Our aerial film unit has its own small workshop and will build one machine for its own use: a heavy-lift octocopter drone that carries a cinema camera. A second load, such as a lamp or a mapping head, hangs under the middle. The crew's load hangers already exist and grip two round 25 mm rods, 155 mm apart.

It flies outdoors in dry weather from dusty ground. A short shower on the way home must not bring it down. It travels by van and is put together on site.

Parts and materials should stay under €14,000. Most of that will go on bought electrics, so the pieces we make ourselves should stay under €2,500.

| Need | Target or limit |
|---|---|
| Number built | 1 a year |
| Camera | 4 kg, up to 250 mm wide |
| Second load | 8 kg on the two rods |
| Flight with both loads | 12 min |
| Hover power with both loads | 8.8 kW at most |
| Supply | 44.4 V, for our chargers |
| Mass ready to fly, without loads | 40 kg at most (two people lift it) |
| Take-off pad | 3 × 3 m |
| Packed for the van | 2.0 × 1.2 × 1.0 m, plus loose long items |
| Camera aim | 80° to each side, 25° up, 80° down; horizon level in a 25° bank |
| Picture straight ahead | no rotor in it up to 40° above level |
| View from 120 mm below the rods | clear to both sides in flight, level and below |
| Hard landing, fully loaded | 3 g, with a fifth of that load as drag |
| One rotor stopped | controlled landing |
| Emergency stop | works even if the flight computer hangs |

The designer's answer:

**What the loads come to**

The specified mass is 32 kg. My tally with aluminium tubes is nearer 36 kg, so I size for 36 + 4 + 8 = 48 kg, or 471 N. Each of eight rotors then carries 59 N in hover. With one rotor dead and the opposite one idling, six carry 78 N each, but two of one hand then face four of the other: to hold the heading those two would need 471/4 = 118 N each, above the 105 N of full thrust. So the opposite rotor must keep pulling too, and the busiest then carry about 84 N. In a 3 g landing each leg takes 48/2 × 9.81 × 3 = 706 N upward and 141 N of drag.

**A spine, because of the picture**

| Layout | Result |
|---|---|
| Radial frame, camera in the middle | Rotors 622 mm apart need a ring of 813 mm radius. Its front edge is 1,105 mm ahead of a lens 418 mm lower, so blades appear from 21° up. Fails. |
| Lengthwise spine, camera at the nose | The front discs reach only 10 mm ahead of the tilt axis. Chosen. |

Four stations along the spine each carry two arms. The two front pairs are square; the others sweep back 15° and 45°. The 45° sweep puts the last rotors 389 mm behind their station, so no rail has to reach them. Two upper rails carry the arms. Two lower rails, 25 mm in diameter and 155 mm apart, take the crew's hangers, the gimbal at the nose and two packs at the tail as counterweight.

**Rotor size between the pad and the power limit**

Hover power goes roughly with 1/diameter. An 18 inch propeller would need 8.8 × 23/18 = 11.2 kW. A 28 inch one, with the pattern scaled to suit, would span just over 3.0 m. 23 inch gives 2.51 m and leaves about 38 mm between the closest tips.

Three 16 Ah packs hold 2,131 Wh; 12 min at 8.8 kW uses 83%. Two packs would be empty after about 11 min, even allowing for the lower mass.

**Arms that must not sag**

The long arm's motor axis stands 777 mm out of its root block. At 105 N full thrust, a 25 × 1.5 mm 7075 tube sees 82 N m and 133 MPa, and bends 30 mm. A 1 mm wall would bend 42 mm, so stiffness sets the wall. Carbon tube would save about 1.8 kg of the 4.1 kg of tubing. Aluminium serves the cost aim, and the mass limit allows it.

Each arm lies in a slit printed block between two 3 mm bulkheads. At the narrowest part of the ears the long arm causes about 50 MPa. A cross bolt keeps the motor upright.

**Legs that leave the view**

Fixed skids stand 465 mm out, in the hung load's sight. Each leg therefore swings up 50°, which lifts the feet to within 70 mm of the rods' underside.

A gear motor directly on the pivot would have to hold 83 N m whenever the loaded aircraft stands. An M6 × 1 screw above the pivot locks by itself. It carries 83 N m / 49.7 mm × cos 25° = 1.5 kN for each g, and its collar passes this to a thrust block, not to the motor. In the worst landing, with the drag pushing a foot outward, the screw takes (249 + 94) N m / 49.7 mm × cos 25° = 6.3 kN, and the 30 × 1.5 mm leg sees about 320 MPa at its socket. The screw's 17.9 mm² core then sees about 350 MPa, which is where soft 420 stainless yields. The screws are therefore turned from bar bought hardened and tempered, which yields at 600 MPa or more, 1.7 times that stress.

**Torque at each axis**

| Axis | Needs | Has |
|---|---|---|
| Rotor, laden hover | 2.15 N m at 4,200 rpm | 2.5 rated, 3.8 peak |
| Rotor, one out | 2.15 × 84/59 = 3.1 N m | above rated, below peak |
| Leg, near level | about 5 N m (0.56 kg at 0.71 m, 0.26 kg at 0.37 m) | 5.5 rated |
| Pan, roll, tilt | up to 1 N m for a 4 kg camera 25 mm out of balance | 1 rated, 3 peak |

Rotors are direct drive, each shaft in two 688 bearings. The gimbal motors are direct drive too. A 6809 bearing takes the camera's 11 N m overhang off the roll motor, and a 6805 steadies the pan shaft. The fork's tips slide to balance the camera. The hubs are 281 mm apart.

**Making one of everything**

With one aircraft to build, no piece can repay a mould or die.

| Pieces | Material | Process and what it asks |
|---|---|---|
| Arms, rails, legs, gimbal tubes | 7075-T6 tube | sawn, cross-drilled where pinned; only 25 and 30 mm sizes |
| Bulkheads, retract plates, nose strips, corner plates | 5052-H32, 2 and 3 mm | laser-cut, some folded over a 3 mm radius |
| Motor plates, roll plates, leg cheeks | 7075-T6, 4 and 5 mm | laser-cut flat, holes drilled or reamed |
| Decks, trays | phenolic laminate | routed |
| Blocks, sockets, housings | PETG | printed; large crosswise bores get a pointed roof |
| Motor clamps | ASA | printed solid, for the motor's heat |
| Shafts, hubs, axles, studs | 6061-T6 | turned |
| Lead screws, nuts, bushes | hardened 420 stainless, brass, acetal | turned; the hard screws are slower to thread |
| Bus bars | copper | sawn, tapped, coated |

Printed blocks in place of milled ones also serve the cost aim. Motors, propellers, speed controllers, packs, gimbal motors, bearings and avionics are bought, except the fault monitor board, which is our own.

**Current along the spine**

Laden hover draws 8,800/44.4 = 198 A. Two 10 × 4 mm copper bars run through slots in the rail blocks. The packs join between stations 3 and 4, so no section carries more than about 150 A in hover. Each arm has a 60 A fuse at the bus, and its leads run inside the tube. Six gimbal leads pass down the hollow pan shaft. A stop tab limits pan travel, so they can't wind up.

All motor signals pass through a cut-off with its own radio and a feed from each of two regulators. The speed controllers are coated and the arm fuses sit in sealed holders, for the shower.

**Putting it together and keeping it running**

Bolt up the stations; thread them and the retract onto the upper rails; add decks, lower rails and bus bars. Then come legs, arms, nose and gimbal. Packs go on before the camera and come off after it, because they balance it. Propellers go on last. The top pack slides off on its sled after one thumb screw. One screw frees a leg's axle.

**Check against the brief**

| Target | Verdict |
|---|---|
| One a year | met: no tooling |
| Camera 4 kg, 250 mm | missed as drawn: the 281 mm between hubs is room enough, but the model has no cradle to hold the camera; its shape has to be worked out from the crew's camera, so that the centre of mass lies on the tilt axis, and balance is to be tested |
| 8 kg on the rods | met: rods as given; this load alone puts 28 MPa on each in a 3 g landing (118 N × 411 mm / 4 / 435 mm³); thrust is 1.8 times laden weight by estimate |
| 12 min, 8.8 kW | to be tested; calculated at 83% of the packs; the shafts take 7.6 kW, so motors and controllers together must reach 86% |
| 44.4 V | met: 12 cells × 3.7 V |
| 40 kg | met on paper: 32 kg specified, about 36 kg by tally; to be weighed |
| 3 × 3 m pad | met: 2.51 m wide, about 2.2 m long with the fork panned |
| Van | met with arms and propellers off: about 1.77 × 1.00 × 0.80 m |
| Camera aim | met, each taken alone: pan ±90°, 30° up, 90° down, roll ±30°; in a 25° bank a shot toward the low side reaches only 5° up, and one toward the high side only 65° down; the crew is still to be asked, as full aim in a bank would take 50° up and 105° down of tilt |
| Picture ahead | met: the front discs begin 89° up, against 40° |
| View below the rods | met from 70 mm down |
| 3 g landing | to be tested, above all the lead screws, calculated at 350 of 600 MPa, and the printed sockets and tees; the stress in these and in the brass nuts' pins must be worked out first |
| One rotor stopped | to be tested; the busiest motor exceeds its rating until landing, so its time limit at 3.1 N m must be had from the maker |
| Emergency stop | provided; to be tested |
| Shower, dust | to be tested; the motors' bearings are sealed, but their windings are open and the retract has no seals; the lead screws need gaiters, which aren't in the model yet, and the windings a coating |
| Cost | not costed; to be priced before release against €14,000, and €2,500 for our own pieces; aluminium tube, printed blocks and no tooling serve it |

Weak spots still open: taking an arm off, as every van trip asks, means undoing its power leads at the bus and its signal lead at the motor cut-off. Each arm needs plugs at its root, unless the crew agrees to that work. There is no main contactor, so the pack plugs are the disconnect; whether that will do is a question for the crew too. Full throttle draws about 470 A, or 157 A a pack through 150 A fuses, so it is for seconds only, and a throttle limit must be set from the fuses' time curve.

design.py (build123d, millimetres) builds the pieces and their assembly, and ends with product, the parts list, where each made piece names the folder of its shop programs. Part 1 of 4:

FILE: design.py
"""Heavy-lift camera octocopter: a spine of four rails, four arm stations, two retracting legs and a nose gimbal."""

import math
from collections import defaultdict

from build123d import *


# Stock and fits
TUBE_D, LEG_D = 25, 30
HEAVY_WALL, LIGHT_WALL = 1.5, 1  # arms, legs, skids and upper rails; lower rails and gimbal
METAL_T, DECK_T = 3, 2
THICK_T, BEND_R = 5, 3  # the 7075 plate of leg cheeks and roll plates
CLAMP_PLAY, BOND_PLAY, PASS_PLAY, LEAD_IN = 0.04, 0.2, 0.4, 0.5  # two-piece clamps are drawn shut
SLIDE_PLAY, RAIL_PLAY, PILOT_PLAY = 0.3, 0.2, 0.03  # slit clamps that a tube slides through, as printed and as milled; pilots and floating bearing rings
SLIT, SPLIT = 1.5, 1  # closing gaps of slit and of two-piece clamps
M3_CLEAR, M4_CLEAR, M5_CLEAR, PILOT_D, PILOT_DEPTH = 3.4, 4.5, 5.5, 2.3, 9
M3_CLOSE, M4_CLOSE = 3.2, 4.2  # for bolts that pin a tube
M3_SINK_D, M4_SINK_D = 6.8, 9  # for ISO 10642 heads
WASHER_M3, WASHER_M4 = (3.2, 7, 0.5), (4.3, 9, 0.8)  # ISO 7089
M4_TRAP_AF = 7.4  # takes an ISO 10511 M4 nut or an ISO 4762 M4 head

# Stations: place along the spine, sweep of the arms, root block and motor axis along the arm from the knee
ARM_Z, KNEE_X = 675, 96
STATIONS = [(-705, 0, 0, 359), (-340, 0, 0, 869), (71, 15, 14, 806), (376, 45, 25, 550)]
PROP_ANGLES = [(4, 103), (34, 154), (157, 84), (155, 93)]  # left, right
BAY = 38  # between the two bulkheads of a station
UPPER_X, UPPER_Z = 60, -25  # rails, from the arms' plane
LOWER_X, LOWER_Z = 77.5, -100  # payload rails, 155 apart
NOSE_END, TAIL_END = -1002, 625
PLATE_Z, PLATE_HALF, PLATE_HOLE = 8, 50, (17, 36)
WEB_LOW, NECK_LOW, TAB_HALF, TAB_TOP = -62, -46, 10, 11
NECK_R = 12  # inside corners of the neck, which carries the arm's moment
NECK_LOWS = (NECK_LOW, NECK_LOW, NECK_LOW, WEB_LOW)  # by station: the tail's 45 degree folds keep the web's full depth
EAR = [(12, -33), (85, -33), (85, -22), (42, 24), (26, 24), (6, PLATE_Z)]
EAR_WINDOWS = [[(22, -24), (38, -24), (38, 4), (31, 4), (22, -6)], [(50, -24), (65, -24), (65, -15), (56, -5), (50, -5)]]
ROOT_L, ROOT_TOP, ROOT_LOW, ROOT_STOP = 92, 22, -30, 4
ROOT_BOLTS = [(34, 17), (12, -22), (75, -24)]
ROOT_PIN = 45  # a bolt through ears, block and tube clocks the arm and keeps it in
BLOCK_IN, BLOCK_OUT, BLOCK_TOP = 40, 80, 24
RAIL_BLOCK = [(95, -120), (60, -120), (BLOCK_IN, -96), (BLOCK_IN, BLOCK_TOP), (BLOCK_OUT, BLOCK_TOP), (BLOCK_OUT, -44)]
FRONT_FLANK, TAIL_FLANK = [(110, -66), (110, -84)], [(88, -52), (88, -70), (95, -88)]
PINCH_Z, PINCH_SEAT = -60, 82
CHANNEL_Z, CHANNEL_D = 2, 13  # cable way from the arm to the middle of the spine
COLLAR_HALF, COLLAR_LOW, COLLAR_L, COLLAR_TRAP = 25, -30, 14, 5
COLLAR_BOLT_X, COLLAR_BOLT_Z = 15, 16
BUS_X, BUS_Z, BUS_W, BUS_T, BUS_PLAY = 50, -84, 10, 4, 0.8  # copper bars inside the spine
LUG_Y, REGULATOR_LUGS, GIMBAL_LUG = 26, (-586, -608), -742  # every lead has a lug and a screw of its own
PACK_LUGS = ((126, 0), (190, 90), (255, 90))  # place along the bar, and angle from inward to aft
FEED_LUG, ARM_LUG, PACK_LUG = (4.3, 8, 1, 4.4, 16), (4.3, 8, 1, 6.4, 18), (5.3, 12, 2, 9, 24)  # hole, palm, its thickness, barrel, reach
FEED_FUSE_SIZE, ARM_FUSE_SIZE, BLOCK_FUSE_AT, TRAY_FUSE_AT = (12, 30, 10), (17, 36, 16), (9, -32), (44, -633)
CLIP_SIZE, CLIP_Z = (19, 8, 16), -73  # holds the signal loom

# Tube clamps and motor mounts
CLAMP_T, CLAMP_W, CLAMP_H, CLAMP_BOLT = 10, 46, 17, 18
MOUNT_CLAMPS = (-88, -32)  # from the motor axis
MOUNT_MID = sum(MOUNT_CLAMPS) / 2
TUBE_END, MOUNT_D, LEAD_SLOT_X = -26, 78, -15
MOUNT_T, MOUNT_BLEND = 4, 15  # the 7075 motor plate overhangs its clamp, and the blades bend it there twice a turn
END_BUSH_T, LEAD_BUSH_T, PAN_WAY_D, ELBOW_LEAD_D = 2, 1.6, 16, 8
ESC_SIZE, ESC_X, ESC_CAN = (56, 28, 10), -55, (10, 16)  # open-frame board under the mount, and its two input capacitors

# Rotor motor, a 6020 outrunner, and its propeller
MOTOR_D, MOTOR_H, MOTOR_PCD, FOOT_D, FOOT_H = 66, 42, 32, 44, 6.5
TOWER_D, TOWER_H, SHAFT_D, PILOT_PIN_D = 22, 32, 8, 4
MOTOR_BEARING, BEARING_ZS = (8, 16, 5), (3, 27)  # 688-2RS
STATOR_D, STATOR_Z, STATOR_H, TEETH, MAGNETS = 58, 10, 20, 24, 28
RING_ID, RING_Z, RING_TOP, BELL_Z = 63, 7.5, 35, 33
HUB_D, HUB_H, HUB_PCD = 32, 10, 20
BLADE = [(8, 27, 0, 9, 0), (22, 26, 4, 8.5, 0), (38, 27, 15, 7, 0), (60, 41, 26, 6, 1), (84, 57, 26, 5.5, 2), (106, 62, 23, 5, 2), (140, 57, 19, 4.5, 1),
         (190, 46, 15, 3.6, 0), (240, 35, 12, 2.8, 0), (272, 28, 10, 2.2, 0), (286, 21, 10, 1.8, 0), (292, 10, 10, 1.2, 0)]  # radius, chord, pitch angle, thickness, set-back

# Retract and legs, from the pivots' height
RETRACT_Y, PIVOT_X, PIVOT_Z, RETRACT_BAY = -120, 113, 667, 48
LEG_SPLAY, LEG_SWING, LEG_OFFSET, LEG_TOP = 30, 50, 8, 16
RETRACT_RAIL_Z = ARM_Z + UPPER_Z - PIVOT_Z
RETRACT_PLATE = [(26, 2), (36, -10), (36, -40), (86, -40), (128, -74), (150, -70), (198, -28), (196, -20), (172, -20), (144, 30), (152, 71), (56, 71), (48, 82)]
SCREW_Z, LEVER_SWING = 45, LEG_SWING / 2  # M6 lead screw above the pivot
NUT_OUT, NUT_TRAVEL = PIVOT_X + SCREW_Z * math.tan(math.radians(LEVER_SWING)), 2 * SCREW_Z * math.tan(math.radians(LEVER_SWING))
NUT_D, NUT_W, TRUNNION_D, SLOT_PLAY = 18, 34.6, 8, 0.3
GEAR_D, GEAR_L, GEARBOX_L, GEAR_HOLES = 25, 62, 19, 8.5  # 25 mm gear motor: gearbox, 370 can and encoder
GEAR_BOSS, GEAR_SHAFT, GEAR_FLAT = (7, 2.5), (4, 12), (3.5, 8)  # across and long
SCREW_STUB, SCREW_COLLAR, SCREW_SOCKET = (6.8, 3), (16, 3), (-0.5, 5)  # the flatted socket slides on the motor's shaft and passes it no thrust
LEAD_D, LEAD_SCREW_L, LEAD_THREAD_L, LEAD_PITCH, SOCKET_PLAY = 6, 73, 63, 1, 0.06
THRUST_X, THRUST_T, THRUST_W, THRUST_BOLT, THRUST_SINK = 64, 8, 40, 14, 0.3  # the motor's screws lie below the collar's seat
THRUST_BEARING, END_PLAY = (8, 16, 5), 0.2  # F8-16M, for lifting the leg
CAP_D, CAP_BODY_D, CAP_H, CAP_SCREW = 33, 19.6, 10, 13
RETRACT_TIE, RETRACT_PINCH_Z, LONG_COLLAR_L, LONG_COLLAR_FLOOR = (14, 14), -38, 26, 4
AXLE_D, BUSH_D, BUSH_FLANGE_D, BUSH_FLANGE_T, BUSH_L, BUSH_PLAY = 20, 32, 38, 1, 6, 0.06
AXLE_PLAY, AXLE_TAP, AXLE_WASHER = 0.04, 12, (5.3, 25, 1.5)
SOCKET_T, SOCKET_END, SOCKET_HALF, LEG_BOLT = 17.7, -90, 30, 20.5
SOCKET_BOLT_ZS, SOCKET_PIN_Z, TEE_PIN_Z = (-28, -80), -54, 59  # a screw through each end of the leg keeps it from twisting
SKID_AT, SKID_L = (-15, -730), 654  # across and along the leg from its pivot
TEE_T, TEE_SEAT, TEE_TOP, TEE_BOLT_ZS = 27, 22, 84, (46, 72)
SKID_Z = PIVOT_Z + SKID_AT[0] * math.sin(math.radians(LEG_SPLAY)) + SKID_AT[1] * math.cos(math.radians(LEG_SPLAY))
FOOT_T, FOOT_HALF, FOOT_TOP = 25, 33, 18

# Decks and what they carry
DECK_SPAN, DECK_HALF, DECK_CLAMPS = (-660, -401), 88, (-598, -446)
DECK_WINDOW_Y, TRAY_HALF, TRAY_SLOTS = -594, 84, (-570, -470)
TAIL_SPAN, TAIL_CLAMPS, TAIL_SLOT_Y = (124, 336), (150, 300), 279
PACK_SIZE, TOP_PACK_Y, PACK_PAD_T = (92, 235, 94), 358, 6
REST_W, REST_TOP, REST_T, STUD_X, STUD_YS, LOCK_Y = 76, 18, 5, 26, (308, 414), 436
STUD_NECK, STUD_HEAD, KEYHOLE_L, SLED_L = (8, 2.2), (14, 3), 13, 224  # the top pack's sled drops over four studs and slides forward under their heads
BAND_Y, BAND_W, BAND_T, CLINCH_HOLE = 98, 19, 0.4, 5.4  # clear bands bind the pack to its sled
SLING_Y, SLING_HALF, SLING_L, SLING_CLAMPS, FOAM_T = 545, 102, 260, 70, 8  # two packs under the tail
STRAP_YS, STRAP_W, STOP_SIZE, STOP_BOLT = (-95, 0, 95), 25, (120, 12, 22), 50
PLUG_SIZE, PLUG_PIN, TOP_PLUG_AT = (34, 60, 16), 9, (-14, 230)
SLING_PLUG_AT, FUSE_SIZE, TOP_FUSE_AT, SLING_FUSE_AT = (22, 47), (24, 60, 22), (1, 182), (31, -47)
GNSS_SIZE, GNSS_STAND_H = (44, 34, 10), 22  # the front aerial lies level with the deck
CONTROLLER_Y, CONTROLLER_SIZE, DAMPER_H = -520, (50, 76, 15), 8
BOARD_Y, BOARD_SIZE, BOARD_HOLES, BOARD_POST = -433, (62, 48, 1.6), (27, 20), 10
BOARD_PLUGS = {"J1": (-16, -18), "J2": (-6, -18), "J3": (4, -18), "J4": (15.5, -18)}  # regulator A, regulator B, pack sense, flight controller
UNDER_H, CUT_OFF_SIZE = 12, (36, 50)  # radios, regulators, motor cut-off and retract driver under the tray
ARMING_AT, ARMING_SIZE = (56, -428), (16, 24, 9)

# Nose and gimbal
NOSE_Y, NOSE_CLAMP_Y, STRIP_L, STRIP_HALF, NOSE_BOLT_Z = -892, 92, 216, 22, 17
NOSE_CLAMP_W, NOSE_CLAMP_T = 34, 14
ISOLATOR_X, ISOLATOR_Y, ISOLATOR_D, ISOLATOR_H, LEDGE_TOP, LEDGE_W, SWAY = 48, 69, 12, 15, 27, 20, 5
PAN_Y, PAN_POSE, PAN_SWING = -932, 3, 90
PAN_OVERRUN, PAN_TAB_ARC, PAN_TAB_R, PAN_RIB_R = 10, 24, 34, 25  # a tab on the shaft meets a rib in the housing, so the fork can't wind up its leads
PAN_TOP = ARM_Z + LOWER_Z + LEDGE_TOP + ISOLATOR_H
PAN_BOX, PAN_BOX_H, PAN_SCREW, PAN_PLATE_HALF, PAN_FLOOR_HALF, PAN_PLATE_BACK, PAN_LEAD_Y = 76, 67, 32, 57, 53, 182, 22
PAN_BEARING, PAN_SEAT_L, PAN_SPRING = (25, 37, 7), 10, (33, 36.6, 1.5)  # 6805-2RS on a wave spring that bears the weight of fork and camera
ROLL_BEARING, ROLL_HUB_L, ROLL_SHOULDER_D = (45, 58, 7), 20, 48  # 6809-2RS, takes the camera's overhang off the roll motor
CAGE_D, CAGE_FLANGE_D, CAGE_NOSE_D, CAGE_ROOM, CAGE_L, CAGE_SCREW = 74, 90, 64, 33, 48, (37, 18)
GIMBAL_D, GIMBAL_H, GIMBAL_PCD, GIMBAL_BORE, GIMBAL_FLANGE_D = 70, 30, 36, 12, 46  # 6214 hollow-shaft motor
GIMBAL_BASE_H, GIMBAL_BELL_D, GIMBAL_PILOT = 7, 69, (18, 2)  # it is centred by the rim of its base and by the end of its shaft
GIMBAL_TOP_Z, ROLL_Z, CROSS_Y, FORK_X = 508, 325, 240, 165
FORK_LEAD, FORK_SHIFT = 55, -7  # the tilt axis lies ahead of the pan axis and the fork toward its idler, so that the camera balances the motors
DROP_Y = CROSS_Y - FORK_LEAD + 2 * (CLAMP_H + THICK_T) + ROLL_HUB_L + GIMBAL_H
ELBOW_IN, ELBOW_OUT, ELBOW_HEEL, ELBOW_STOP, ELBOW_WAY_D, ELBOW_LEAD = 60, -22, -6, 13, 21, (2, 2)
ELBOW_PINS, ELBOW_BOLT = (22, 50), -17  # bolts through plates, block and tube; bolts beside the tube
COTTER_AT, COTTER_GROOVE = (-13, 19), (22.4, 3.6)  # this bolt lies in a groove of the pan shaft, so the fork can't drop
FORK_ELBOW = (38, [(0, ELBOW_PINS[0]), (ELBOW_BOLT, 28)])  # length and bolts of the second socket
REAR_ELBOW = (ELBOW_IN, [*[(0, y) for y in ELBOW_PINS], (ELBOW_BOLT, ELBOW_PINS[1])])
PAN_ELBOW = (34, [(ELBOW_BOLT, 28), COTTER_AT])
ROLL_CLAMP = 51
HOUSING_D, HOUSING_W, NECK_Y, PRONG_CLAMP_L, PRONG_HALF = 90, 34, 70, 48, 24
PRONG_SCREW_X, PRONG_SCREW_Z, PRONG_SCREW_GRIP = 8, 18, 14
PRONG_END, PRONG_TRIM, PRONG_RELIEF = 48, 5, 8  # the prong runs on into the neck: the tips slide 5 back and 35 forward, and 26 forward balance a 4 kg camera in pan
TILT_DOWN, TILT_UP = 90, 30  # the lens, from level
TILT_HUB_D, TILT_HUB_T, CRADLE_BOLT, SENSOR_SLOT, SENSOR_SIZE, SENSOR_AT = 56, 8, 20, (15, 5), (14, 18, 4.5), 18
IDLER_HUB_T, IDLER_BEARING, IDLER_SHAFT_L = 6, (12, 28, 8), 14  # 6001-2RS

BASE = (Align.CENTER, Align.CENTER, Align.MIN)
X, Y, Z = Vector(1, 0, 0), Vector(0, 1, 0), Vector(0, 0, 1)


def bore(start, way, d, depth, lead_in=0):
    """A round hole from start along way, with a lead-in at its mouth."""
    with Locations(Plane(start, z_dir=way)):
        Cylinder(d / 2, depth, align=BASE, mode=Mode.SUBTRACT)
        if lead_in:
            Cone(d / 2 + lead_in, d / 2, lead_in, align=BASE, mode=Mode.SUBTRACT)


def rail_bore(x, z, length, play=SLIDE_PLAY):
    """A clamp's bore along y for a 25 mm tube, led in from both ends."""
    for end in (-1, 1):
        bore((x, end * length / 2, z), -Y * end, TUBE_D + play, length / 2, LEAD_IN)


def nut_trap(start, way, depth):
    """A hexagon pocket for an M4 nut, its corners along x."""
    with BuildSketch(Plane(start, x_dir=X, z_dir=way)) as hexagon:
        RegularPolygon(M4_TRAP_AF / 2, 6, major_radius=False)
    extrude(hexagon.sketch, amount=depth, mode=Mode.SUBTRACT)


def both_sides(half):
    """An outline that is symmetric about x = 0, from its right half."""
    return [*half, *[(-x, y) for x, y in reversed(half)]]


def teardrop(start, way, d, depth, roof):
    """A hole that lies in the printer, with a roof that needs no support."""
    r = d / 2
    with BuildSketch(Plane(start, x_dir=roof, z_dir=way)) as hole:
        Circle(r)
        Polygon((0.7 * r, -0.7 * r), (1.1 * r, -0.3 * r), (1.1 * r, 0.3 * r), (0.7 * r, 0.7 * r), align=None)
    extrude(hole.sketch, amount=depth, dir=way, mode=Mode.SUBTRACT)


def on_circle(pcd, count=4, first=45):
    return [(pcd / 2 * math.cos(a := math.radians(first + 360 * k / count)), pcd / 2 * math.sin(a)) for k in range(count)]


def turned(profile):
    """A body of revolution about z, from (radius, z) corners."""
    with BuildPart() as piece:
        with BuildSketch(Plane.XZ):
            Polygon(*profile, align=None)
        revolve(axis=Axis.Z)
    return piece.part


# Tubes
def tube(length, d=TUBE_D, wall=LIGHT_WALL, pins=(), lead_hole=None):
    """pins: place, direction and diameter of each cross hole."""
    with BuildPart() as piece:
        with BuildSketch(Plane.YZ):
            Circle(d / 2)
            Circle(d / 2 - wall, mode=Mode.SUBTRACT)
        extrude(amount=length)
        for x, way, hole_d in pins:
            bore(X * x - way * d / 2, way, hole_d, d)
        if lead_hole:
            bore((lead_hole, 0, 0), Y, GIMBAL_BORE, d)  # cable way
    return piece.part


def arm_pins(station):
    _, _, root, reach = STATIONS[station]
    return [(ROOT_PIN - ROOT_STOP, Y, M4_CLOSE), (reach + MOUNT_CLAMPS[0] - root - ROOT_STOP, Z, M3_CLOSE)]


def arm_tube(station):
    _, _, root, reach = STATIONS[station]
    return tube(reach + TUBE_END - root - ROOT_STOP, wall=HEAVY_WALL, pins=arm_pins(station))


def make_front_arm():
    return arm_tube(0)


def make_long_arm():
    return arm_tube(1)


def make_swept_arm():
    return arm_tube(2)


def make_rear_arm():
    return arm_tube(3)


def make_upper_rail():
    return tube(STATIONS[-1][0] - STATIONS[0][0] + BAY + 2 * (METAL_T + COLLAR_L), wall=HEAVY_WALL)


def make_lower_rail():
    return tube(TAIL_END - NOSE_END)


LEG_PINS = [(-z - LEG_TOP, Y, M4_CLOSE) for z in (SOCKET_PIN_Z, SKID_AT[1] + TEE_PIN_Z)]


def make_leg():
    return tube(-SKID_AT[1] - TEE_SEAT - LEG_TOP, LEG_D, HEAVY_WALL, LEG_PINS)


def make_skid():
    return tube(SKID_L, wall=HEAVY_WALL)


def elbow_pins(way, *ends):
    return [(abs(end + ELBOW_STOP - x), way, M3_CLOSE) for end in ends for x in ELBOW_PINS]


def saddle_pins(middle):
    return [(middle + x, Y, M3_CLOSE) for x in (-ROLL_CLAMP, ROLL_CLAMP)]


DROP_AXIS, CROSS_AXIS = ROLL_CLAMP + 14, FORK_X - ELBOW_STOP - FORK_SHIFT  # where the roll axis crosses these tubes
PAN_TUBE_L, DROP_L = DROP_Y - 2 * ELBOW_STOP, GIMBAL_TOP_Z - ELBOW_STOP - ROLL_Z + DROP_AXIS
CROSS_L, PRONG_L = 2 * (FORK_X - ELBOW_STOP), CROSS_Y - ELBOW_STOP - PRONG_END
PAN_TUBE_PINS, DROP_PINS = elbow_pins(Y, 0, PAN_TUBE_L), elbow_pins(Z, DROP_L) + saddle_pins(DROP_AXIS)
CROSS_PINS, PRONG_PINS = elbow_pins(Z, 0, CROSS_L) + saddle_pins(CROSS_AXIS), elbow_pins(Z, PRONG_L)[:1]


def make_pan_tube():
    return tube(PAN_TUBE_L, pins=PAN_TUBE_PINS)


def make_drop_tube():
    return tube(DROP_L, pins=DROP_PINS, lead_hole=DROP_AXIS)


def make_cross_tube():
    return tube(CROSS_L, pins=CROSS_PINS, lead_hole=CROSS_AXIS)


def make_prong():
    return tube(PRONG_L, pins=PRONG_PINS)


# Stations
def web_outline(half, low):
    """The flat middle of a bulkhead, out to x = half, where it reaches down to low."""
    tab = [(UPPER_X + TAB_HALF, PLATE_Z), (UPPER_X + TAB_HALF, TAB_TOP), (UPPER_X - TAB_HALF, TAB_TOP), (UPPER_X - TAB_HALF, PLATE_Z)]
    step = [(72, WEB_LOW), (84, low)] * (low > WEB_LOW)
    with BuildSketch() as web:
        Polygon(*both_sides([*step, (half, low), (half, PLATE_Z), *tab]), align=None)
        if step:
            fillet(web.vertices().group_by(Axis.Y)[1].sort_by(Axis.X)[1:3], NECK_R)
        with Locations((UPPER_X, UPPER_Z), (-UPPER_X, UPPER_Z)):
            Circle(TUBE_D / 2 + 0.5, mode=Mode.SUBTRACT)
            with Locations((COLLAR_BOLT_X, COLLAR_BOLT_Z), (-COLLAR_BOLT_X, COLLAR_BOLT_Z)):
                Circle(M4_CLEAR / 2, mode=Mode.SUBTRACT)
        with Locations((0, UPPER_Z)):
            Circle(16, mode=Mode.SUBTRACT)
            with GridLocations(54, 0, 2, 1):
                SlotOverall(30, 10, rotation=90, mode=Mode.SUBTRACT)
    return web.sketch


def ear_outline(neck, low):
    """The ear that holds a root block, x from the end of the bend; the block starts at x = neck."""
    start = [(0, PLATE_Z), (0, low)] + [(neck, low)] * (neck > 0 and low > WEB_LOW)  # a deep neck slopes up at once, clear of the rail block's pinch bolt
    with BuildSketch() as ear:
        Polygon(*start, *[(neck + x, z) for x, z in EAR], align=None)
        fillet([v for v in ear.vertices() if neck + 1 < v.X < neck + 20], NECK_R)
        fillet([v for v in ear.vertices() if v.X > neck + 24], 4)
        with Locations((neck, 0)):
            with Locations(*ROOT_BOLTS):
                Circle(M4_CLEAR / 2, mode=Mode.SUBTRACT)
            with Locations((ROOT_PIN, 0)):
                Circle(M4_CLOSE / 2, mode=Mode.SUBTRACT)
        for corners in EAR_WINDOWS:
            with BuildSketch(mode=Mode.SUBTRACT) as window:
                Polygon(*[(neck + x, z) for x, z in corners], align=None)
                fillet(window.vertices(), 3)
    return ear.sketch


def bulkhead_sizes(station, face):
    """Sweep, half width of the web, and length and lower edge of the ear's neck; face is -1 for the front bulkhead, 1 for the rear one."""
    _, sweep, root, _ = STATIONS[station]
    lean = math.tan(math.radians(sweep / 2))
    corner, tangent = face * (BAY + METAL_T) / 2 * lean, (BEND_R + METAL_T / 2) * lean
    return sweep, KNEE_X - corner - tangent, root - corner - tangent, NECK_LOWS[station]


def bulkhead(station, face):
    sweep, half, neck, low = bulkhead_sizes(station, face)
    bend = Axis((half, BEND_R + METAL_T / 2, 0), Z)
    with BuildPart() as piece:
        ear = Plane.XZ * Pos(half, 0) * ear_outline(neck, low)
        extrude(ear.rotate(bend, sweep), amount=METAL_T / 2, both=True)
        if sweep:
            with BuildSketch(Plane.YZ.offset(half)):
                with Locations((0, low)):
                    Rectangle(METAL_T, PLATE_Z - low, align=(Align.CENTER, Align.MIN))
            revolve(axis=bend, revolution_arc=sweep)
        mirror(about=Plane.YZ)
        extrude(Plane.XZ * web_outline(half, low), amount=METAL_T / 2, both=True)
    return piece.part


def make_bulkhead():
    return bulkhead(0, 1)


def make_swept_front_bulkhead():
    return bulkhead(2, -1)


def make_swept_rear_bulkhead():
    return bulkhead(2, 1)


def make_tail_front_bulkhead():
    return bulkhead(3, -1)


def make_tail_rear_bulkhead():
    return bulkhead(3, 1)


def make_root_block():
    """Holds an arm tube; the two lower bolts draw its slit shut."""
    with BuildPart() as piece:
        with BuildSketch(Plane.YZ) as section:
            with Locations((0, ROOT_LOW)):
                Rectangle(BAY, ROOT_TOP - ROOT_LOW, align=(Align.CENTER, Align.MIN))
            chamfer(section.vertices(), 1)
            Circle(TUBE_D / 2 - 2, mode=Mode.SUBTRACT)
            Rectangle(SLIT, -ROOT_LOW, align=(Align.CENTER, Align.MAX), mode=Mode.SUBTRACT)
        extrude(amount=ROOT_L)
        bore((ROOT_L, 0, 0), -X, TUBE_D + SLIDE_PLAY, ROOT_L - ROOT_STOP, LEAD_IN)
        for x, z in (*ROOT_BOLTS, (ROOT_PIN, 0)):
            teardrop((x, -BAY / 2, z), Y, M4_CLEAR, BAY, roof=X)
    return piece.part


def rail_block(flank):
    """Clamps an upper and a lower rail with one bolt, insulates a bus bar and leads the arm's cables inward."""
    with BuildPart() as piece:
        with BuildSketch(Plane.XZ) as section:
            Polygon(*RAIL_BLOCK, *flank, align=None)
            fillet(section.vertices(), 4)
            SlotCenterPoint(((UPPER_X + LOWER_X) / 2, (UPPER_Z + LOWER_Z) / 2), (LOWER_X, LOWER_Z), SLIT, mode=Mode.SUBTRACT)
            with Locations((LOWER_X, LOWER_Z)):
                Rectangle(SLIT, TUBE_D, align=(Align.CENTER, Align.MAX), mode=Mode.SUBTRACT)
            with Locations((UPPER_X, UPPER_Z + COLLAR_BOLT_Z)):
                with GridLocations(2 * COLLAR_BOLT_X, 0, 2, 1):
                    Circle(M4_CLEAR / 2, mode=Mode.SUBTRACT)
            with Locations((BUS_X, BUS_Z + BUS_T / 2)):
                Rectangle(BUS_W + BUS_PLAY, BUS_T + BUS_PLAY, mode=Mode.SUBTRACT)
        extrude(amount=BAY / 2, both=True)
        rail_bore(UPPER_X, UPPER_Z, BAY, RAIL_PLAY)
        rail_bore(LOWER_X, LOWER_Z, BAY, RAIL_PLAY)
        teardrop((BLOCK_IN, 0, CHANNEL_Z), X, CHANNEL_D, BLOCK_OUT - BLOCK_IN, roof=Y)
        with BuildSketch(Plane.XY.offset(BLOCK_TOP)) as window:  # over the cable way
            with Locations((UPPER_X, 0)):
                Rectangle(20, 16)
            chamfer(window.vertices(), 5)
        extrude(amount=CHANNEL_Z - CHANNEL_D / 2 - BLOCK_TOP, mode=Mode.SUBTRACT)
        teardrop((BLOCK_IN, 0, PINCH_Z), X, M4_CLEAR, PINCH_SEAT - BLOCK_IN, roof=Y)
        teardrop((PINCH_SEAT, 0, PINCH_Z), X, 10, 30, roof=Y)  # seat of the bolt's washer
    return piece.part


def make_rail_block():
    return rail_block(FRONT_FLANK)


def make_tail_rail_block():
    return rail_block(TAIL_FLANK)


def collar(length, trap, pilot):
    with BuildPart() as piece:
        with BuildSketch(Plane.XZ) as section:
            with Locations((0, COLLAR_LOW)):
                Rectangle(2 * COLLAR_HALF, PLATE_Z - UPPER_Z - COLLAR_LOW, align=(Align.CENTER, Align.MIN))
            fillet(section.vertices(), 4)
        extrude(amount=-length)
        bore((0, length, 0), -Y, TUBE_D + PASS_PLAY, length, LEAD_IN)
        for x in (-COLLAR_BOLT_X, COLLAR_BOLT_X):
            bore((x, 0, COLLAR_BOLT_Z), Y, M4_CLEAR, length)
            nut_trap((x, length, COLLAR_BOLT_Z), -Y, trap)
        if pilot:
            bore((0, length / 2, PLATE_Z - UPPER_Z), -Z, PILOT_D, PILOT_DEPTH)
    return piece.part


def make_rail_collar():
    return collar(COLLAR_L, COLLAR_TRAP, pilot=True)


def make_retract_collar():
    return collar(LONG_COLLAR_L, LONG_COLLAR_L - LONG_COLLAR_FLOOR, pilot=False)


PLATE_SCREW_Y = BAY / 2 + METAL_T + COLLAR_L / 2


def station_plate(station, rest_screws=False):
    y, sweep, root, _ = STATIONS[station]
    clear = BAY / 2 + METAL_T + 1
    notch = [Vector(KNEE_X, 0) + Vector(root + s, n).rotate(Axis.Z, sweep) for s, n in ((24, -clear), (-1, -clear), (-1, clear), (24 - sweep / 5, clear))]
    with BuildPart() as piece:
        with BuildSketch() as plan:
            Polygon(*both_sides([(84 + 0.6 * sweep, -PLATE_HALF), *[(v.X, v.Y) for v in notch], (84, PLATE_HALF)]), align=None)
            fillet(plan.vertices(), 2)
            with BuildSketch(mode=Mode.SUBTRACT) as windows:
                with GridLocations(2 * UPPER_X, 0, 2, 1):
                    RectangleRounded(BLOCK_OUT - BLOCK_IN + 1.6, BAY + 1.6, 2)
                    RectangleRounded(2 * TAB_HALF + 1.6, BAY + 2 * METAL_T + 1.6, 2)
            with GridLocations(2 * UPPER_X, 2 * PLATE_SCREW_Y, 2, 2):
                Circle(M3_CLEAR / 2, mode=Mode.SUBTRACT)
            if rest_screws:
                with Locations((-STUD_X, STUD_YS[1] - y), (STUD_X, STUD_YS[1] - y)):
                    Circle(M4_CLEAR / 2, mode=Mode.SUBTRACT)
            else:
                with Locations((-PLATE_HOLE[0], PLATE_HOLE[1]), PLATE_HOLE):
                    Circle(6, mode=Mode.SUBTRACT)
            with Locations((0, -38)):
                with GridLocations(50, 0, 2, 1):
                    Circle(2, mode=Mode.SUBTRACT)
        extrude(amount=DECK_T)
    return piece.part


def make_station_plate():
    return station_plate(0)


def make_swept_station_plate():
    return station_plate(2)


def make_tail_station_plate():
    return station_plate(3, rest_screws=True)


ARM_LUGS = [y + end * LUG_Y for y, *_ in STATIONS for end in (-1, 1)]  # they keep the bar in its blocks
BUS_TAPS = sorted([*ARM_LUGS, *REGULATOR_LUGS, GIMBAL_LUG])
BUS_FROM, BUS_TO = BUS_TAPS[0] - 6, BUS_TAPS[-1] + 6


def make_bus_bar():
    with BuildPart() as piece:
        Box(BUS_W, BUS_TO - BUS_FROM, BUS_T, align=(Align.CENTER, Align.MIN, Align.MIN))
        for y in BUS_TAPS:
            bore((0, y - BUS_FROM, 0), Z, 4, BUS_T)  # M4
        for y, _ in PACK_LUGS:
            bore((0, y - BUS_FROM, 0), Z, M5_CLEAR, BUS_T)
    return piece.part


def ring_lug(hole_d, palm, thick, barrel, reach):
    with BuildPart() as piece:
        with BuildSketch():
            Circle(palm / 2)
            Rectangle(palm, barrel - 1, align=(Align.MIN, Align.CENTER))
            Circle(hole_d / 2, mode=Mode.SUBTRACT)
        extrude(amount=thick)
        with BuildSketch(Plane.YZ.offset(palm - 1)):
            with Locations((0, barrel / 2)):
                RectangleRounded(barrel, barrel, barrel / 2 - 1)
        extrude(amount=reach - palm + 1)
    return piece.part


def make_cable_clip():
    """Its adhesive back is the face x = 0."""
    length, width, height = CLIP_SIZE
    with BuildPart() as piece:
        with BuildSketch(Plane.XZ):
            with Locations((-length / 2, 0)):
                RectangleRounded(length, height, 2)
                RectangleRounded(length - 2.4, height - 2.4, 1, mode=Mode.SUBTRACT)
        extrude(amount=width / 2, both=True)
    return piece.part


def make_rail_cap():
    with BuildPart() as piece:
        Cylinder(14, 8, align=BASE)
        chamfer(piece.edges().sort_by(Axis.Z)[0], 2)
        Cylinder(TUBE_D / 2 - LIGHT_WALL - 0.1, 20, align=BASE)
        chamfer(piece.edges().sort_by(Axis.Z)[-1], LEAD_IN)
    return piece.part


# Motor mounts
def end_bush(wall):
    """Keeps the leads off a tube's sawn edge."""
    plug = (TUBE_D - BOND_PLAY) / 2 - wall
    return turned([(8, 0), (TUBE_D / 2, 0), (TUBE_D / 2, END_BUSH_T), (plug, END_BUSH_T), (plug, 10 - LEAD_IN), (plug - LEAD_IN, 10), (9, 10), (7, 6), (7, 1)])


def make_arm_end_bush():
    return end_bush(HEAVY_WALL)


def make_drop_tube_bush():
    return end_bush(LIGHT_WALL)


def lead_bush(hole_d):
    """Lines a hole in metal that moving leads pass."""
    plug = (hole_d - BOND_PLAY) / 2
    inside, rim = plug - 1.5, plug + LEAD_BUSH_T
    return turned([(inside + 0.8, 0), (rim, 0), (rim, LEAD_BUSH_T), (plug, LEAD_BUSH_T), (plug, 4), (inside + 0.4, 4), (inside, 3.4), (inside, 0.8)])


def make_lead_bush():
    return lead_bush(GIMBAL_BORE)


def make_pan_plate_bush():
    return lead_bush(PAN_WAY_D)


def make_corner_bush():
    return lead_bush(ELBOW_LEAD_D)


def make_tube_clamp():
    """Half of a clamp for a 25 mm tube along x."""
    with BuildPart() as piece:
        with BuildSketch(Plane.YZ) as section:
            with Locations((0, SPLIT / 2)):
                Rectangle(CLAMP_W, CLAMP_H - SPLIT / 2, align=(Align.CENTER, Align.MIN))
            chamfer(section.vertices(), 1)
            Circle((TUBE_D + CLAMP_PLAY) / 2, mode=Mode.SUBTRACT)
        extrude(amount=CLAMP_T / 2, both=True)
        for y in (-CLAMP_BOLT, 0, CLAMP_BOLT):
            bore((0, y, 0), Z, M3_CLEAR, CLAMP_H)
    return piece.part


def saddle(play, slit):
    """The same block in one piece: slit to clamp, or bonded and pinned."""
    with BuildPart() as piece:
        with BuildSketch(Plane.YZ) as section:
            Rectangle(CLAMP_W, 2 * CLAMP_H)
            chamfer(section.vertices(), 1)
            if slit:
                Rectangle(CLAMP_W / 2, SLIT, align=(Align.MIN, Align.CENTER), mode=Mode.SUBTRACT)
        extrude(amount=CLAMP_T / 2, both=True)
        for way in (X, -X):
            bore(-way * CLAMP_T / 2, way, TUBE_D + play, CLAMP_T / 2, LEAD_IN)
        for y in (-CLAMP_BOLT, CLAMP_BOLT):
            bore((0, y, -CLAMP_H), Z, M3_CLEAR, 2 * CLAMP_H)
        if not slit:
            bore((0, 0, -CLAMP_H), Z, M3_CLEAR + play, 2 * CLAMP_H)
    return piece.part


def make_tray_clamp():
    return saddle(SLIDE_PLAY, slit=True)


def make_roll_saddle():
    return saddle(BOND_PLAY, slit=False)


MOUNT_BOLTS = [(x, y) for x in MOUNT_CLAMPS for y in (-CLAMP_BOLT, CLAMP_BOLT)]
MOUNT_PIN = (MOUNT_CLAMPS[0], 0)  # a bolt through both plates and the tube keeps the motor upright and on its arm
MOUNT_HOLES = [*[(*at, M3_CLEAR) for at in MOUNT_BOLTS], (*MOUNT_PIN, M3_CLOSE)]


def motor_plate_outline():
    with BuildSketch() as plan:
        Circle(MOUNT_D / 2)
        with Locations((MOUNT_CLAMPS[0] - CLAMP_T / 2, 0)):
            RectangleRounded(CLAMP_T / 2 - MOUNT_CLAMPS[0], CLAMP_W + 2, 4, align=(Align.MIN, Align.CENTER))
        fillet([v for v in plan.vertices() if MOUNT_MID < v.X < 0], MOUNT_BLEND)
        with Locations((MOUNT_MID - 1, 0)):
            RectangleRounded(38, 34, 6, mode=Mode.SUBTRACT)
        for middle in (-75, 0, 75):  # vents under the motor
            with BuildLine(mode=Mode.PRIVATE) as vent:
                CenterArc((0, 0), 29, middle - 22, 44)
            SlotArc(vent.wire(), 10, mode=Mode.SUBTRACT)
        Circle(7, mode=Mode.SUBTRACT)
        with Locations((LEAD_SLOT_X, 0)):
            SlotOverall(13, 6, rotation=90, mode=Mode.SUBTRACT)
        with Locations(*on_circle(MOTOR_PCD)):
            Circle(M4_CLEAR / 2, mode=Mode.SUBTRACT)
    return plan.sketch


def make_motor_plate():
    with BuildPart() as piece:
        extrude(motor_plate_outline(), amount=MOUNT_T)
        for x, y, d in MOUNT_HOLES:
            bore((x, y, 0), Z, d, MOUNT_T)
    return piece.part


def make_mount_lower_plate():
    with BuildPart() as piece:
        with BuildSketch():
            with Locations((MOUNT_MID, 0)):
                RectangleRounded(MOUNT_CLAMPS[1] - MOUNT_CLAMPS[0] + CLAMP_T, CLAMP_W, 4)
                with GridLocations(26, 0, 2, 1):
                    SlotOverall(18, 12, rotation=90, mode=Mode.SUBTRACT)
            with Locations(*MOUNT_BOLTS):
                Circle(M3_CLEAR / 2, mode=Mode.SUBTRACT)
            with Locations(MOUNT_PIN):
                Circle(M3_CLOSE / 2, mode=Mode.SUBTRACT)
        extrude(amount=DECK_T)
    return piece.part


def make_speed_controller():
    """Hangs from z = 0, its heat sink's fins down and its sockets toward the motor."""
    length, width, height = ESC_SIZE
    with BuildPart() as piece:
        Box(length, width, height, align=(Align.CENTER, Align.CENTER, Align.MAX))
        with Locations((-3, 0, -height)):
            with GridLocations(0, 4.4, 1, 5):
                Box(length - 6, 2.2, 2, align=BASE, mode=Mode.SUBTRACT)
        with BuildSketch(Plane.YZ.offset(-length / 2)):
            with Locations((0, -height / 2)):
                with GridLocations(width - ESC_CAN[0] - 0.4, 0, 2, 1):
                    Circle(ESC_CAN[0] / 2 - 0.1)
        extrude(amount=-ESC_CAN[1])
    return piece.part


def make_cable_tie():
    inside = [(CLAMP_W / 2, DECK_T), (-CLAMP_W / 2, DECK_T), (-CLAMP_W / 2, 0), (-ESC_SIZE[1] / 2, -ESC_SIZE[2]), (ESC_SIZE[1] / 2, -ESC_SIZE[2]), (CLAMP_W / 2, 0)]
    with BuildPart() as piece:
        with BuildSketch(Plane.YZ):
            Polygon(*inside, align=None)
            offset(amount=1, kind=Kind.INTERSECTION)
            Polygon(*inside, align=None, mode=Mode.SUBTRACT)
        extrude(amount=2.4, both=True)
    return piece.part


# Rotor motor
def make_motor_base():
    with BuildPart() as piece:
        with BuildSketch(Plane.XY.offset(FOOT_H)):
            Circle(MOTOR_D / 2)
            with PolarLocations(27, 6):
                SlotOverall(18, 6, rotation=90, mode=Mode.SUBTRACT)
        extrude(amount=-2.5)
        Cylinder(FOOT_D / 2, FOOT_H, align=BASE)
        Cylinder(TOWER_D / 2, TOWER_H, align=BASE)
        _, outside, width = MOTOR_BEARING
        bore((0, 0, 0), Z, outside - 2.5, TOWER_H)
        bore((0, 0, 0), Z, outside, BEARING_ZS[0] + width)
        bore((0, 0, BEARING_ZS[1]), Z, outside, width)
        for x, y in on_circle(MOTOR_PCD):
            bore((x, y, 0), Z, 4, FOOT_H)  # M4
    return piece.part


def make_motor_stator():
    """The lamination stack with a coil on each tooth."""
    with BuildPart() as piece:
        with BuildSketch(Plane.XY.offset(STATOR_Z)):
            Circle(STATOR_D / 2)
            with PolarLocations(STATOR_D / 2, TEETH, 180 / TEETH):
                Rectangle(23, 1, mode=Mode.SUBTRACT)
            Circle(TOWER_D / 2, mode=Mode.SUBTRACT)
        extrude(amount=STATOR_H)
        with Locations((0, 0, STATOR_Z + STATOR_H / 2)):
            with PolarLocations(23, TEETH):
                Box(8, 3.6, STATOR_H + 4)
    return piece.part


def make_motor_magnet_ring():
    with BuildPart() as piece:
        with BuildSketch(Plane.XY.offset(RING_Z)):
            Circle(MOTOR_D / 2)
            Circle(RING_ID / 2, mode=Mode.SUBTRACT)
        extrude(amount=RING_TOP - RING_Z)
        with Locations((0, 0, STATOR_Z + STATOR_H / 2)):
            with PolarLocations(STATOR_D / 2 + 0.5, MAGNETS):
                Box(2.5, 5, STATOR_H, align=(Align.MIN, Align.CENTER, Align.CENTER))
    return piece.part


def make_motor_bell():
    rim = MOTOR_D / 2
    with BuildPart() as piece:
        add(turned([(SHAFT_D / 2, TOWER_H), (5.3, TOWER_H), (5.3, BELL_Z), (RING_ID / 2, BELL_Z), (RING_ID / 2, RING_TOP), (rim, RING_TOP), (rim, RING_TOP + 2),
                    (HUB_D / 2, MOTOR_H - 2), (HUB_D / 2, MOTOR_H), (SHAFT_D / 2, MOTOR_H)]))
        with BuildSketch(Plane.XY.offset(BELL_Z)) as windows:
            Circle(rim - 3.5)
            Circle(HUB_D / 2 + 2, mode=Mode.SUBTRACT)
            with PolarLocations(0, 3, angular_range=180):
                Rectangle(MOTOR_D, 5, mode=Mode.SUBTRACT)
        extrude(amount=MOTOR_H - BELL_Z, mode=Mode.SUBTRACT)
        for x, y in on_circle(HUB_PCD):
            bore((x, y, BELL_Z), Z, 3, MOTOR_H - BELL_Z)  # M3
    return piece.part


def make_motor_shaft():
    """With its retaining clip under the lower bearing and the propeller's pilot on top."""
    r, clip, top = SHAFT_D / 2, BEARING_ZS[0], MOTOR_H + HUB_H + DECK_T
    return turned([(0, 0.5), (r, 0.5), (r, clip - 0.8), (5.3, clip - 0.8), (5.3, clip), (r, clip), (r, MOTOR_H - 0.5), (PILOT_PIN_D / 2, MOTOR_H - 0.5),
                   (PILOT_PIN_D / 2, top - LEAD_IN), (PILOT_PIN_D / 2 - LEAD_IN, top), (0, top)])


def ring(inside, outside, width):
    with BuildPart() as piece:
        Cylinder(outside / 2, width, align=BASE)
        bore((0, 0, 0), Z, inside, width)
    return piece.part


def inner_ring(sizes):
    d, outside, width = sizes
    return ring(d, d + 0.32 * (outside - d), width)


def outer_ring(sizes):
    """With the balls and seals."""
    d, outside, width = sizes
    inside, land = (d + 0.32 * (outside - d)) / 2 + 0.05, (outside - 0.32 * (outside - d)) / 2
    return turned([(inside, 0.3), (land, 0.3), (land, 0), (outside / 2, 0), (outside / 2, width), (land, width), (land, width - 0.3), (inside, width - 0.3)])


def make_motor_bearing():
    d, outside, width = MOTOR_BEARING
    with BuildPart() as piece:
        add(ring(d + 0.02, outside, width))
        for z, way in ((0, Z), (width, -Z)):
            with BuildSketch(Plane((0, 0, z), z_dir=way)):
                Circle(outside / 2 - 1.3)
                Circle(d / 2 + 1.3, mode=Mode.SUBTRACT)
            extrude(amount=0.3, mode=Mode.SUBTRACT)  # the seals stand back
    return piece.part


def propeller(hand):
    """hand: 1 turns anticlockwise seen from above, -1 clockwise."""
    with BuildPart() as piece:
        for radius, chord, pitch, thick, back in BLADE:
            camber = 0.035 * chord * min(1, pitch / 15, radius / 80)
            with BuildSketch(Plane((radius, -hand * back, HUB_H / 2), x_dir=Vector(0, hand, 0).rotate(Axis.X, hand * pitch), z_dir=X * hand)):
                with BuildLine():
                    for face in (1, -1):
                        points = [(chord * (0.5 - t), camber * (4 * t * (1 - t) - 0.6) + face * thick / 2 * full) for t, full in ((0, 0), (0.06, 0.62), (0.3, 1), (0.7, 0.72), (1, 0))]
                        Spline(*points)
                make_face()
        blade = loft()
        add(blade.rotate(Axis.Z, 180))
        Cylinder(HUB_D / 2, HUB_H, align=BASE)
        bore((0, 0, -1), Z, PILOT_PIN_D + 0.1, HUB_H + 2)
        for x, y in on_circle(HUB_PCD):
            bore((x, y, -1), Z, M3_CLEAR, HUB_H + 2)
    return piece.part


def make_ccw_propeller():
    return propeller(1)


def make_cw_propeller():
    return propeller(-1)


def make_propeller_plate():
    with BuildPart() as piece:
        with BuildSketch():
            Circle(HUB_D / 2 - 1)
            Circle(M4_CLEAR / 2, mode=Mode.SUBTRACT)
            with Locations(*on_circle(HUB_PCD)):
                Circle(M3_CLEAR / 2, mode=Mode.SUBTRACT)
        extrude(amount=DECK_T)
    return piece.part


# Retract and legs
THRUST_BOLTS = [(THRUST_X + THRUST_T / 2, SCREW_Z + z) for z in (-THRUST_BOLT, THRUST_BOLT)]
RETRACT_COLLAR_BOLTS = [(UPPER_X + x, RETRACT_RAIL_Z + COLLAR_BOLT_Z) for x in (-COLLAR_BOLT_X, COLLAR_BOLT_X)]


def make_retract_plate():
    with BuildPart() as piece:
        with BuildSketch() as plan:
            Polygon(*both_sides(RETRACT_PLATE), align=None)
            fillet(plan.vertices(), 3)
            for side in (-1, 1):
                for x, z, d in ((PIVOT_X, 0, BUSH_D + 0.2), (UPPER_X, RETRACT_RAIL_Z, TUBE_D + 1), (138, -48, 22), (163, -41, 14), (34, 52, 12), (138, 60, 8), (112, 60, 8), (90, 60, 8),
                                *[(*at, M4_CLEAR) for at in (*THRUST_BOLTS, *RETRACT_COLLAR_BOLTS, RETRACT_TIE)]):
                    with Locations((side * x, z)):
                        Circle(d / 2, mode=Mode.SUBTRACT)
                with Locations((side * PIVOT_X, SCREW_Z)):  # guides the nut
                    SlotCenterToCenter(NUT_TRAVEL, TRUNNION_D + SLOT_PLAY, mode=Mode.SUBTRACT)
            with Locations((0, SCREW_Z + 4)):
                SlotOverall(28, 16, mode=Mode.SUBTRACT)
            with Locations((0, 70)):
                with GridLocations(26, 0, 2, 1):
                    SlotOverall(16, 9, mode=Mode.SUBTRACT)
            with Locations((0, 26)):
                SlotOverall(30, 11, mode=Mode.SUBTRACT)
        extrude(amount=METAL_T)
    return piece.part


def make_retract_block():
    """Spaces the retract plates, clamps an upper rail and guards a gear motor."""
    wall, low = THRUST_X - 14, RETRACT_PINCH_Z - 8
    with BuildPart() as piece:
        with BuildSketch(Plane.XZ) as section:
            Polygon((1, -8), (16, -8), (22, 4), (30, 4), (BLOCK_IN, -8), (BLOCK_IN, low), (BLOCK_OUT, low), (BLOCK_OUT, 22), (wall, 22), (wall, 64), (24, 64), (24, 30), (1, 30), align=None)
            fillet(section.vertices(), 2)
            with Locations((UPPER_X, RETRACT_RAIL_Z)):
                Rectangle(SLIT, 40, align=(Align.CENTER, Align.MAX), mode=Mode.SUBTRACT)
            with Locations(*RETRACT_COLLAR_BOLTS, RETRACT_TIE):
                Circle(M4_CLEAR / 2, mode=Mode.SUBTRACT)
        extrude(amount=RETRACT_BAY / 2, both=True)
        rail_bore(UPPER_X, RETRACT_RAIL_Z, RETRACT_BAY)
        teardrop((wall, 0, SCREW_Z), -X, GEAR_D + 2, wall, roof=Y)
        bore((BLOCK_IN, 0, RETRACT_PINCH_Z), X, M4_CLEAR, BLOCK_OUT - BLOCK_IN)
    return piece.part


def make_thrust_block():
    """Takes the landing from the lead screw's collar to both retract plates: 1.5 kN and 45 MPa for each g. Its bore centres the gear motor."""
    with BuildPart() as piece:
        Box(THRUST_T, RETRACT_BAY, THRUST_W, align=(Align.MIN, Align.CENTER, Align.CENTER))
        bore((0, 0, 0), X, GEAR_BOSS[0], THRUST_T, LEAD_IN)
        for end in (-1, 1):
            bore((THRUST_T / 2, -RETRACT_BAY / 2, end * THRUST_BOLT), Y, M4_CLOSE, RETRACT_BAY)
            bore((THRUST_T, 0, end * GEAR_HOLES), -X, M3_CLEAR, THRUST_T, (M3_SINK_D - M3_CLEAR) / 2 + THRUST_SINK)
            bore((0, end * CAP_SCREW, 0), X, 3, THRUST_T)  # M3
    return piece.part


CAP_POCKET = (THRUST_BEARING[1] + 0.6, SCREW_COLLAR[1] + THRUST_BEARING[2] + END_PLAY)
CAP_HOLE = THRUST_BEARING[0] + 1


def make_thrust_cap():
    """Shuts the screw's collar and the ball race in against the thrust block."""
    hole, (pocket_d, depth) = CAP_HOLE / 2, CAP_POCKET
    with BuildPart() as piece:
        add(turned([(pocket_d / 2, 0), (CAP_D / 2, 0), (CAP_D / 2, METAL_T), (CAP_BODY_D / 2, METAL_T), (CAP_BODY_D / 2, CAP_H), (hole, CAP_H), (hole, depth), (pocket_d / 2, depth)]))
        for y in (-CAP_SCREW, CAP_SCREW):
            bore((0, y, 0), Z, M3_CLEAR, METAL_T)
    return piece.part


def make_retract_motor():
    with BuildPart() as piece:
        Cylinder(GEAR_D / 2, GEARBOX_L, align=(Align.CENTER, Align.CENTER, Align.MAX))
        Cylinder(GEAR_D / 2 - 0.3, GEAR_L, align=(Align.CENTER, Align.CENTER, Align.MAX))
        Cylinder((GEAR_BOSS[0] - PILOT_PLAY) / 2, GEAR_BOSS[1], align=BASE)
        bore((0, 0, GEAR_BOSS[1]), -Z, GEAR_SHAFT[0] + 0.05, 10)
        for x in (-GEAR_HOLES, GEAR_HOLES):
            bore((x, 0, 0), -Z, 3, 6)  # M3
    return piece.part


def flatted(play=0.0):
    """The section of the gear motor's shaft."""
    with BuildSketch() as section:
        Circle((GEAR_SHAFT[0] + play) / 2)
        with Locations((GEAR_FLAT[0] - (GEAR_SHAFT[0] - play) / 2, 0)):
            Rectangle(GEAR_SHAFT[0], GEAR_SHAFT[0], align=(Align.MIN, Align.CENTER), mode=Mode.SUBTRACT)
    return section.sketch


def make_retract_motor_shaft():
    (d, length), inside = GEAR_SHAFT, GEAR_BOSS[1] - 10
    with BuildPart() as piece:
        with Locations((0, 0, inside)):
            Cylinder(d / 2, length - GEAR_FLAT[1] - inside, align=BASE)
        extrude(flatted(), amount=length, dir=Z)
    return piece.part


SOCKET_DRILL, CHIP_ROOM, CENTRE_D = 3, 2, 2


def make_lead_screw():
    """One piece with its collar, whose face z = 0 stands on the thrust block while the aircraft is on the ground. Its bar must yield at 600 MPa or more."""
    (stub_d, stub_l), (collar_d, collar_t), (journal_d, _, race) = SCREW_STUB, SCREW_COLLAR, THRUST_BEARING
    with BuildPart() as piece:
        add(turned([(0, -stub_l), (stub_d / 2, -stub_l), (stub_d / 2, 0), (collar_d / 2, 0), (collar_d / 2, collar_t), (journal_d / 2, collar_t), (journal_d / 2, collar_t + race - LEAD_IN),
                    (journal_d / 2 - LEAD_IN, collar_t + race), (LEAD_D / 2, collar_t + race), (LEAD_D / 2, LEAD_SCREW_L - LEAD_IN), (LEAD_D / 2 - LEAD_IN, LEAD_SCREW_L),
                    (CENTRE_D / 2, LEAD_SCREW_L), (0, LEAD_SCREW_L - CENTRE_D / 2)]))
        mouth, floor = SCREW_SOCKET
        bore((0, 0, mouth), -Z, M4_CLOSE, stub_l)
        bore((0, 0, mouth), Z, SOCKET_DRILL, floor - mouth + CHIP_ROOM, 0.4)
        extrude(Pos(0, 0, mouth) * flatted(SOCKET_PLAY), amount=floor - mouth, dir=Z, mode=Mode.SUBTRACT)
    return piece.part


TRUNNION_END = RETRACT_BAY / 2 + METAL_T + 1

def make_trunnion_nut():
    """Its pins pass through the forks of a leg's cheeks and run in the slots of the retract plates."""
    body, pin = NUT_D / 2, TRUNNION_D / 2
    half = [(pin - LEAD_IN, TRUNNION_END), (pin, TRUNNION_END - LEAD_IN), (pin, NUT_W / 2), (body, NUT_W / 2)]
    with BuildPart() as piece:
        add(turned([(0, TRUNNION_END), *half, *[(r, -z) for r, z in reversed(half)], (0, -TRUNNION_END)]))
        bore((-body, 0, 0), X, LEAD_D, NUT_D)  # M6
    return piece.part


def make_pivot_bush():
    inside = (AXLE_D + BUSH_PLAY) / 2
    return turned([(inside, 0), (BUSH_FLANGE_D / 2, 0), (BUSH_FLANGE_D / 2, BUSH_FLANGE_T), (BUSH_D / 2, BUSH_FLANGE_T), (BUSH_D / 2, BUSH_L - LEAD_IN), (BUSH_D / 2 - LEAD_IN, BUSH_L), (inside, BUSH_L)])


AXLE_L, AXLE_HEAD = RETRACT_BAY + 2 * (BUSH_L - BUSH_FLANGE_T) + PASS_PLAY, 2


def make_pivot_axle():
    """One screw frees it, and the leg drops out."""
    r, head = (AXLE_D - AXLE_PLAY) / 2, AXLE_WASHER[1] / 2
    with BuildPart() as piece:
        add(turned([(0, -AXLE_HEAD), (head - LEAD_IN, -AXLE_HEAD), (head, LEAD_IN - AXLE_HEAD), (head, 0), (r, 0), (r, AXLE_L - 1), (r - 1, AXLE_L), (0, AXLE_L)]))
        bore((0, 0, AXLE_L), -Z, 4.2, AXLE_TAP + 3)
        bore((0, 0, AXLE_L), -Z, 5, AXLE_TAP)  # M5
    return piece.part


LEVER_ANGLE = 90 - LEG_SPLAY - LEVER_SWING  # of the fork, from the socket's x
SOCKET_BOLTS = [*[(LEG_OFFSET + x, z) for x in (-LEG_BOLT, LEG_BOLT) for z in SOCKET_BOLT_ZS], (LEG_OFFSET, SOCKET_PIN_Z)]
SOCKET_BACK = [(-13, 17), (LEG_OFFSET - SOCKET_HALF, 4), (LEG_OFFSET - SOCKET_HALF, SOCKET_END), (LEG_OFFSET + SOCKET_HALF, SOCKET_END)]


def cheek_outline():
    # The lever that takes the landing from the leg to the axle and the trunnion nut
    tips = [Vector(60, n).rotate(Axis.Z, LEVER_ANGLE) for n in (-18, 12)]
    with BuildSketch() as plan:
        Polygon(*SOCKET_BACK, (LEG_OFFSET + SOCKET_HALF, -10), *[(v.X, v.Y) for v in tips], align=None)
        fillet(plan.vertices(), 3)
        with Locations(Rot(0, 0, LEVER_ANGLE) * Pos(SCREW_Z + 10, 0)):
            SlotCenterToCenter(21, TRUNNION_D + SLOT_PLAY, mode=Mode.SUBTRACT)
    return plan.sketch


def cheek(hole_d, sink=0.0):
    with BuildPart() as piece:
        extrude(cheek_outline(), amount=THICK_T, dir=Z)
        bore((0, 0, 0), Z, AXLE_D, THICK_T)
        for x, y in SOCKET_BOLTS:
            bore((x, y, THICK_T), -Z, hole_d, THICK_T, sink)
    return piece.part


def make_countersunk_cheek():
    return cheek(M4_CLEAR, (M4_SINK_D - M4_CLEAR) / 2)


def make_tapped_cheek():
    return cheek(4)  # M4


def leg_socket(side):
    """Half of the socket that two cheeks draw shut on a leg."""
    with BuildPart() as piece:
        with BuildSketch(Plane.XZ.offset(-SPLIT / 2)) as section:
            Polygon(*SOCKET_BACK, (LEG_OFFSET + SOCKET_HALF, -66), (52, -56), (52, 8), (30, 8), (22, 17), align=None)
            fillet(section.vertices(), 3)
        extrude(amount=SPLIT / 2 - SOCKET_T)
        with Locations((36, 0, -30)):
            Box(20, 9, 40, align=(Align.MIN, Align.CENTER, Align.MIN), mode=Mode.SUBTRACT)  # room for the lead screw
        bore((0, 0, 0), Y, AXLE_D + 2 * PASS_PLAY, SOCKET_T)
        bore((LEG_OFFSET, 0, SOCKET_END), Z, LEG_D + CLAMP_PLAY, -SOCKET_END - LEG_TOP, LEAD_IN)
        for x, z in SOCKET_BOLTS:
            bore((x, 0, z), Y, M4_CLEAR, SOCKET_T)
        if side < 0:
            mirror(about=Plane.XZ, mode=Mode.REPLACE)
    return piece.part


def make_leg_socket_a():
    return leg_socket(1)


def make_leg_socket_b():
    return leg_socket(-1)


TEE_LEG = LEG_OFFSET - SKID_AT[0]
TEE_BOLTS = [*[(TEE_LEG + LEG_BOLT, z) for z in TEE_BOLT_ZS], (TEE_LEG, TEE_PIN_Z)]


def make_skid_tee():
    """Clamps the leg's foot; the skid is bonded through it."""
    leg = (LEG_D + SLIDE_PLAY) / 2
    with BuildPart() as piece:
        with BuildSketch(Plane.XZ) as section:
            Polygon((-5, TEE_TOP), (-5, 58), (-22, 30), (-24, -9), (4, -25), (37, -4), (51, 16), (51, TEE_TOP), align=None)
            fillet([v for v in section.vertices() if v.Y < TEE_TOP], 5)
        extrude(amount=TEE_T, both=True)
        teardrop((0, -TEE_T, 0), Y, TUBE_D + BOND_PLAY, 2 * TEE_T, roof=-Z)
        bore((TEE_LEG, 0, TEE_TOP), -Z, 2 * leg, TEE_TOP - TEE_SEAT, LEAD_IN)
        with Locations((TEE_LEG, 0, TEE_SEAT)):
            Cone(0, leg, leg, align=(Align.CENTER, Align.CENTER, Align.MAX), mode=Mode.SUBTRACT)
            Box(LEG_D, SLIT, TEE_TOP, align=(Align.MIN, Align.CENTER, Align.MIN), mode=Mode.SUBTRACT)
        for x, z in TEE_BOLTS:
            teardrop((x, -TEE_T, z), Y, M4_CLEAR, 2 * TEE_T, roof=-Z)
            for end in (-1, 1):
                nut_trap((x, end * TEE_T, z), -Y * end, COLLAR_TRAP)
    return piece.part


def make_foot():
    with BuildPart() as piece:
        with BuildSketch(Plane.XZ) as section:
            Polygon(*both_sides([(20, -SKID_Z), (FOOT_HALF, 4), (FOOT_HALF, FOOT_TOP)]), align=None)
            fillet(section.vertices(), 6)
        extrude(amount=FOOT_T)
        bore((0, -FOOT_T, 0), Y, TUBE_D + BOND_PLAY, FOOT_T, LEAD_IN)
    return piece.part


# Decks, packs and avionics
def rail_bolts(rail_x, ys):
    return [(side * rail_x + x, y) for y in ys for side in (-1, 1) for x in (-CLAMP_BOLT, CLAMP_BOLT)]


ARMING_HOLE = (40, ARMING_AT[1])  # beside the fault monitor, so that no rain drips on it


def make_front_deck():
    front, back = DECK_SPAN
    with BuildPart() as piece:
        with BuildSketch() as plan:
            Polygon(*both_sides([(DECK_HALF, front), (DECK_HALF, back - 22), (DECK_HALF - 20, back)]), align=None)
            fillet(plan.vertices(), 4)
            with Locations((0, DECK_WINDOW_Y)):
                RectangleRounded(62, 42, 2, mode=Mode.SUBTRACT)
            with Locations(*rail_bolts(UPPER_X, DECK_CLAMPS)):
                Circle(M3_CLEAR / 2, mode=Mode.SUBTRACT)
            with Locations((-56, -478), (-56, -518), (-22, -534), (36, -534), (-30, -446)):  # spare mounting holes
                Circle(M3_CLEAR / 2, mode=Mode.SUBTRACT)
            with Locations((0, -558), ARMING_HOLE):
                Circle(4, mode=Mode.SUBTRACT)
        extrude(amount=DECK_T)
    return piece.part


def make_avionics_tray():
    front, back = DECK_SPAN
    with BuildPart() as piece:
        with BuildSketch():
            with Locations((0, (front + back) / 2)):
                RectangleRounded(2 * TRAY_HALF, back - front, 16)
            with Locations(*rail_bolts(UPPER_X, DECK_CLAMPS)):
                Circle(M3_CLEAR / 2, mode=Mode.SUBTRACT)
            with Locations(*[(0, y) for y in TRAY_SLOTS]):
                SlotOverall(72, 14, mode=Mode.SUBTRACT)
            with Locations((-62, CONTROLLER_Y), (62, CONTROLLER_Y)):
                RectangleRounded(24, 110, 8, mode=Mode.SUBTRACT)
        extrude(amount=DECK_T)
    return piece.part
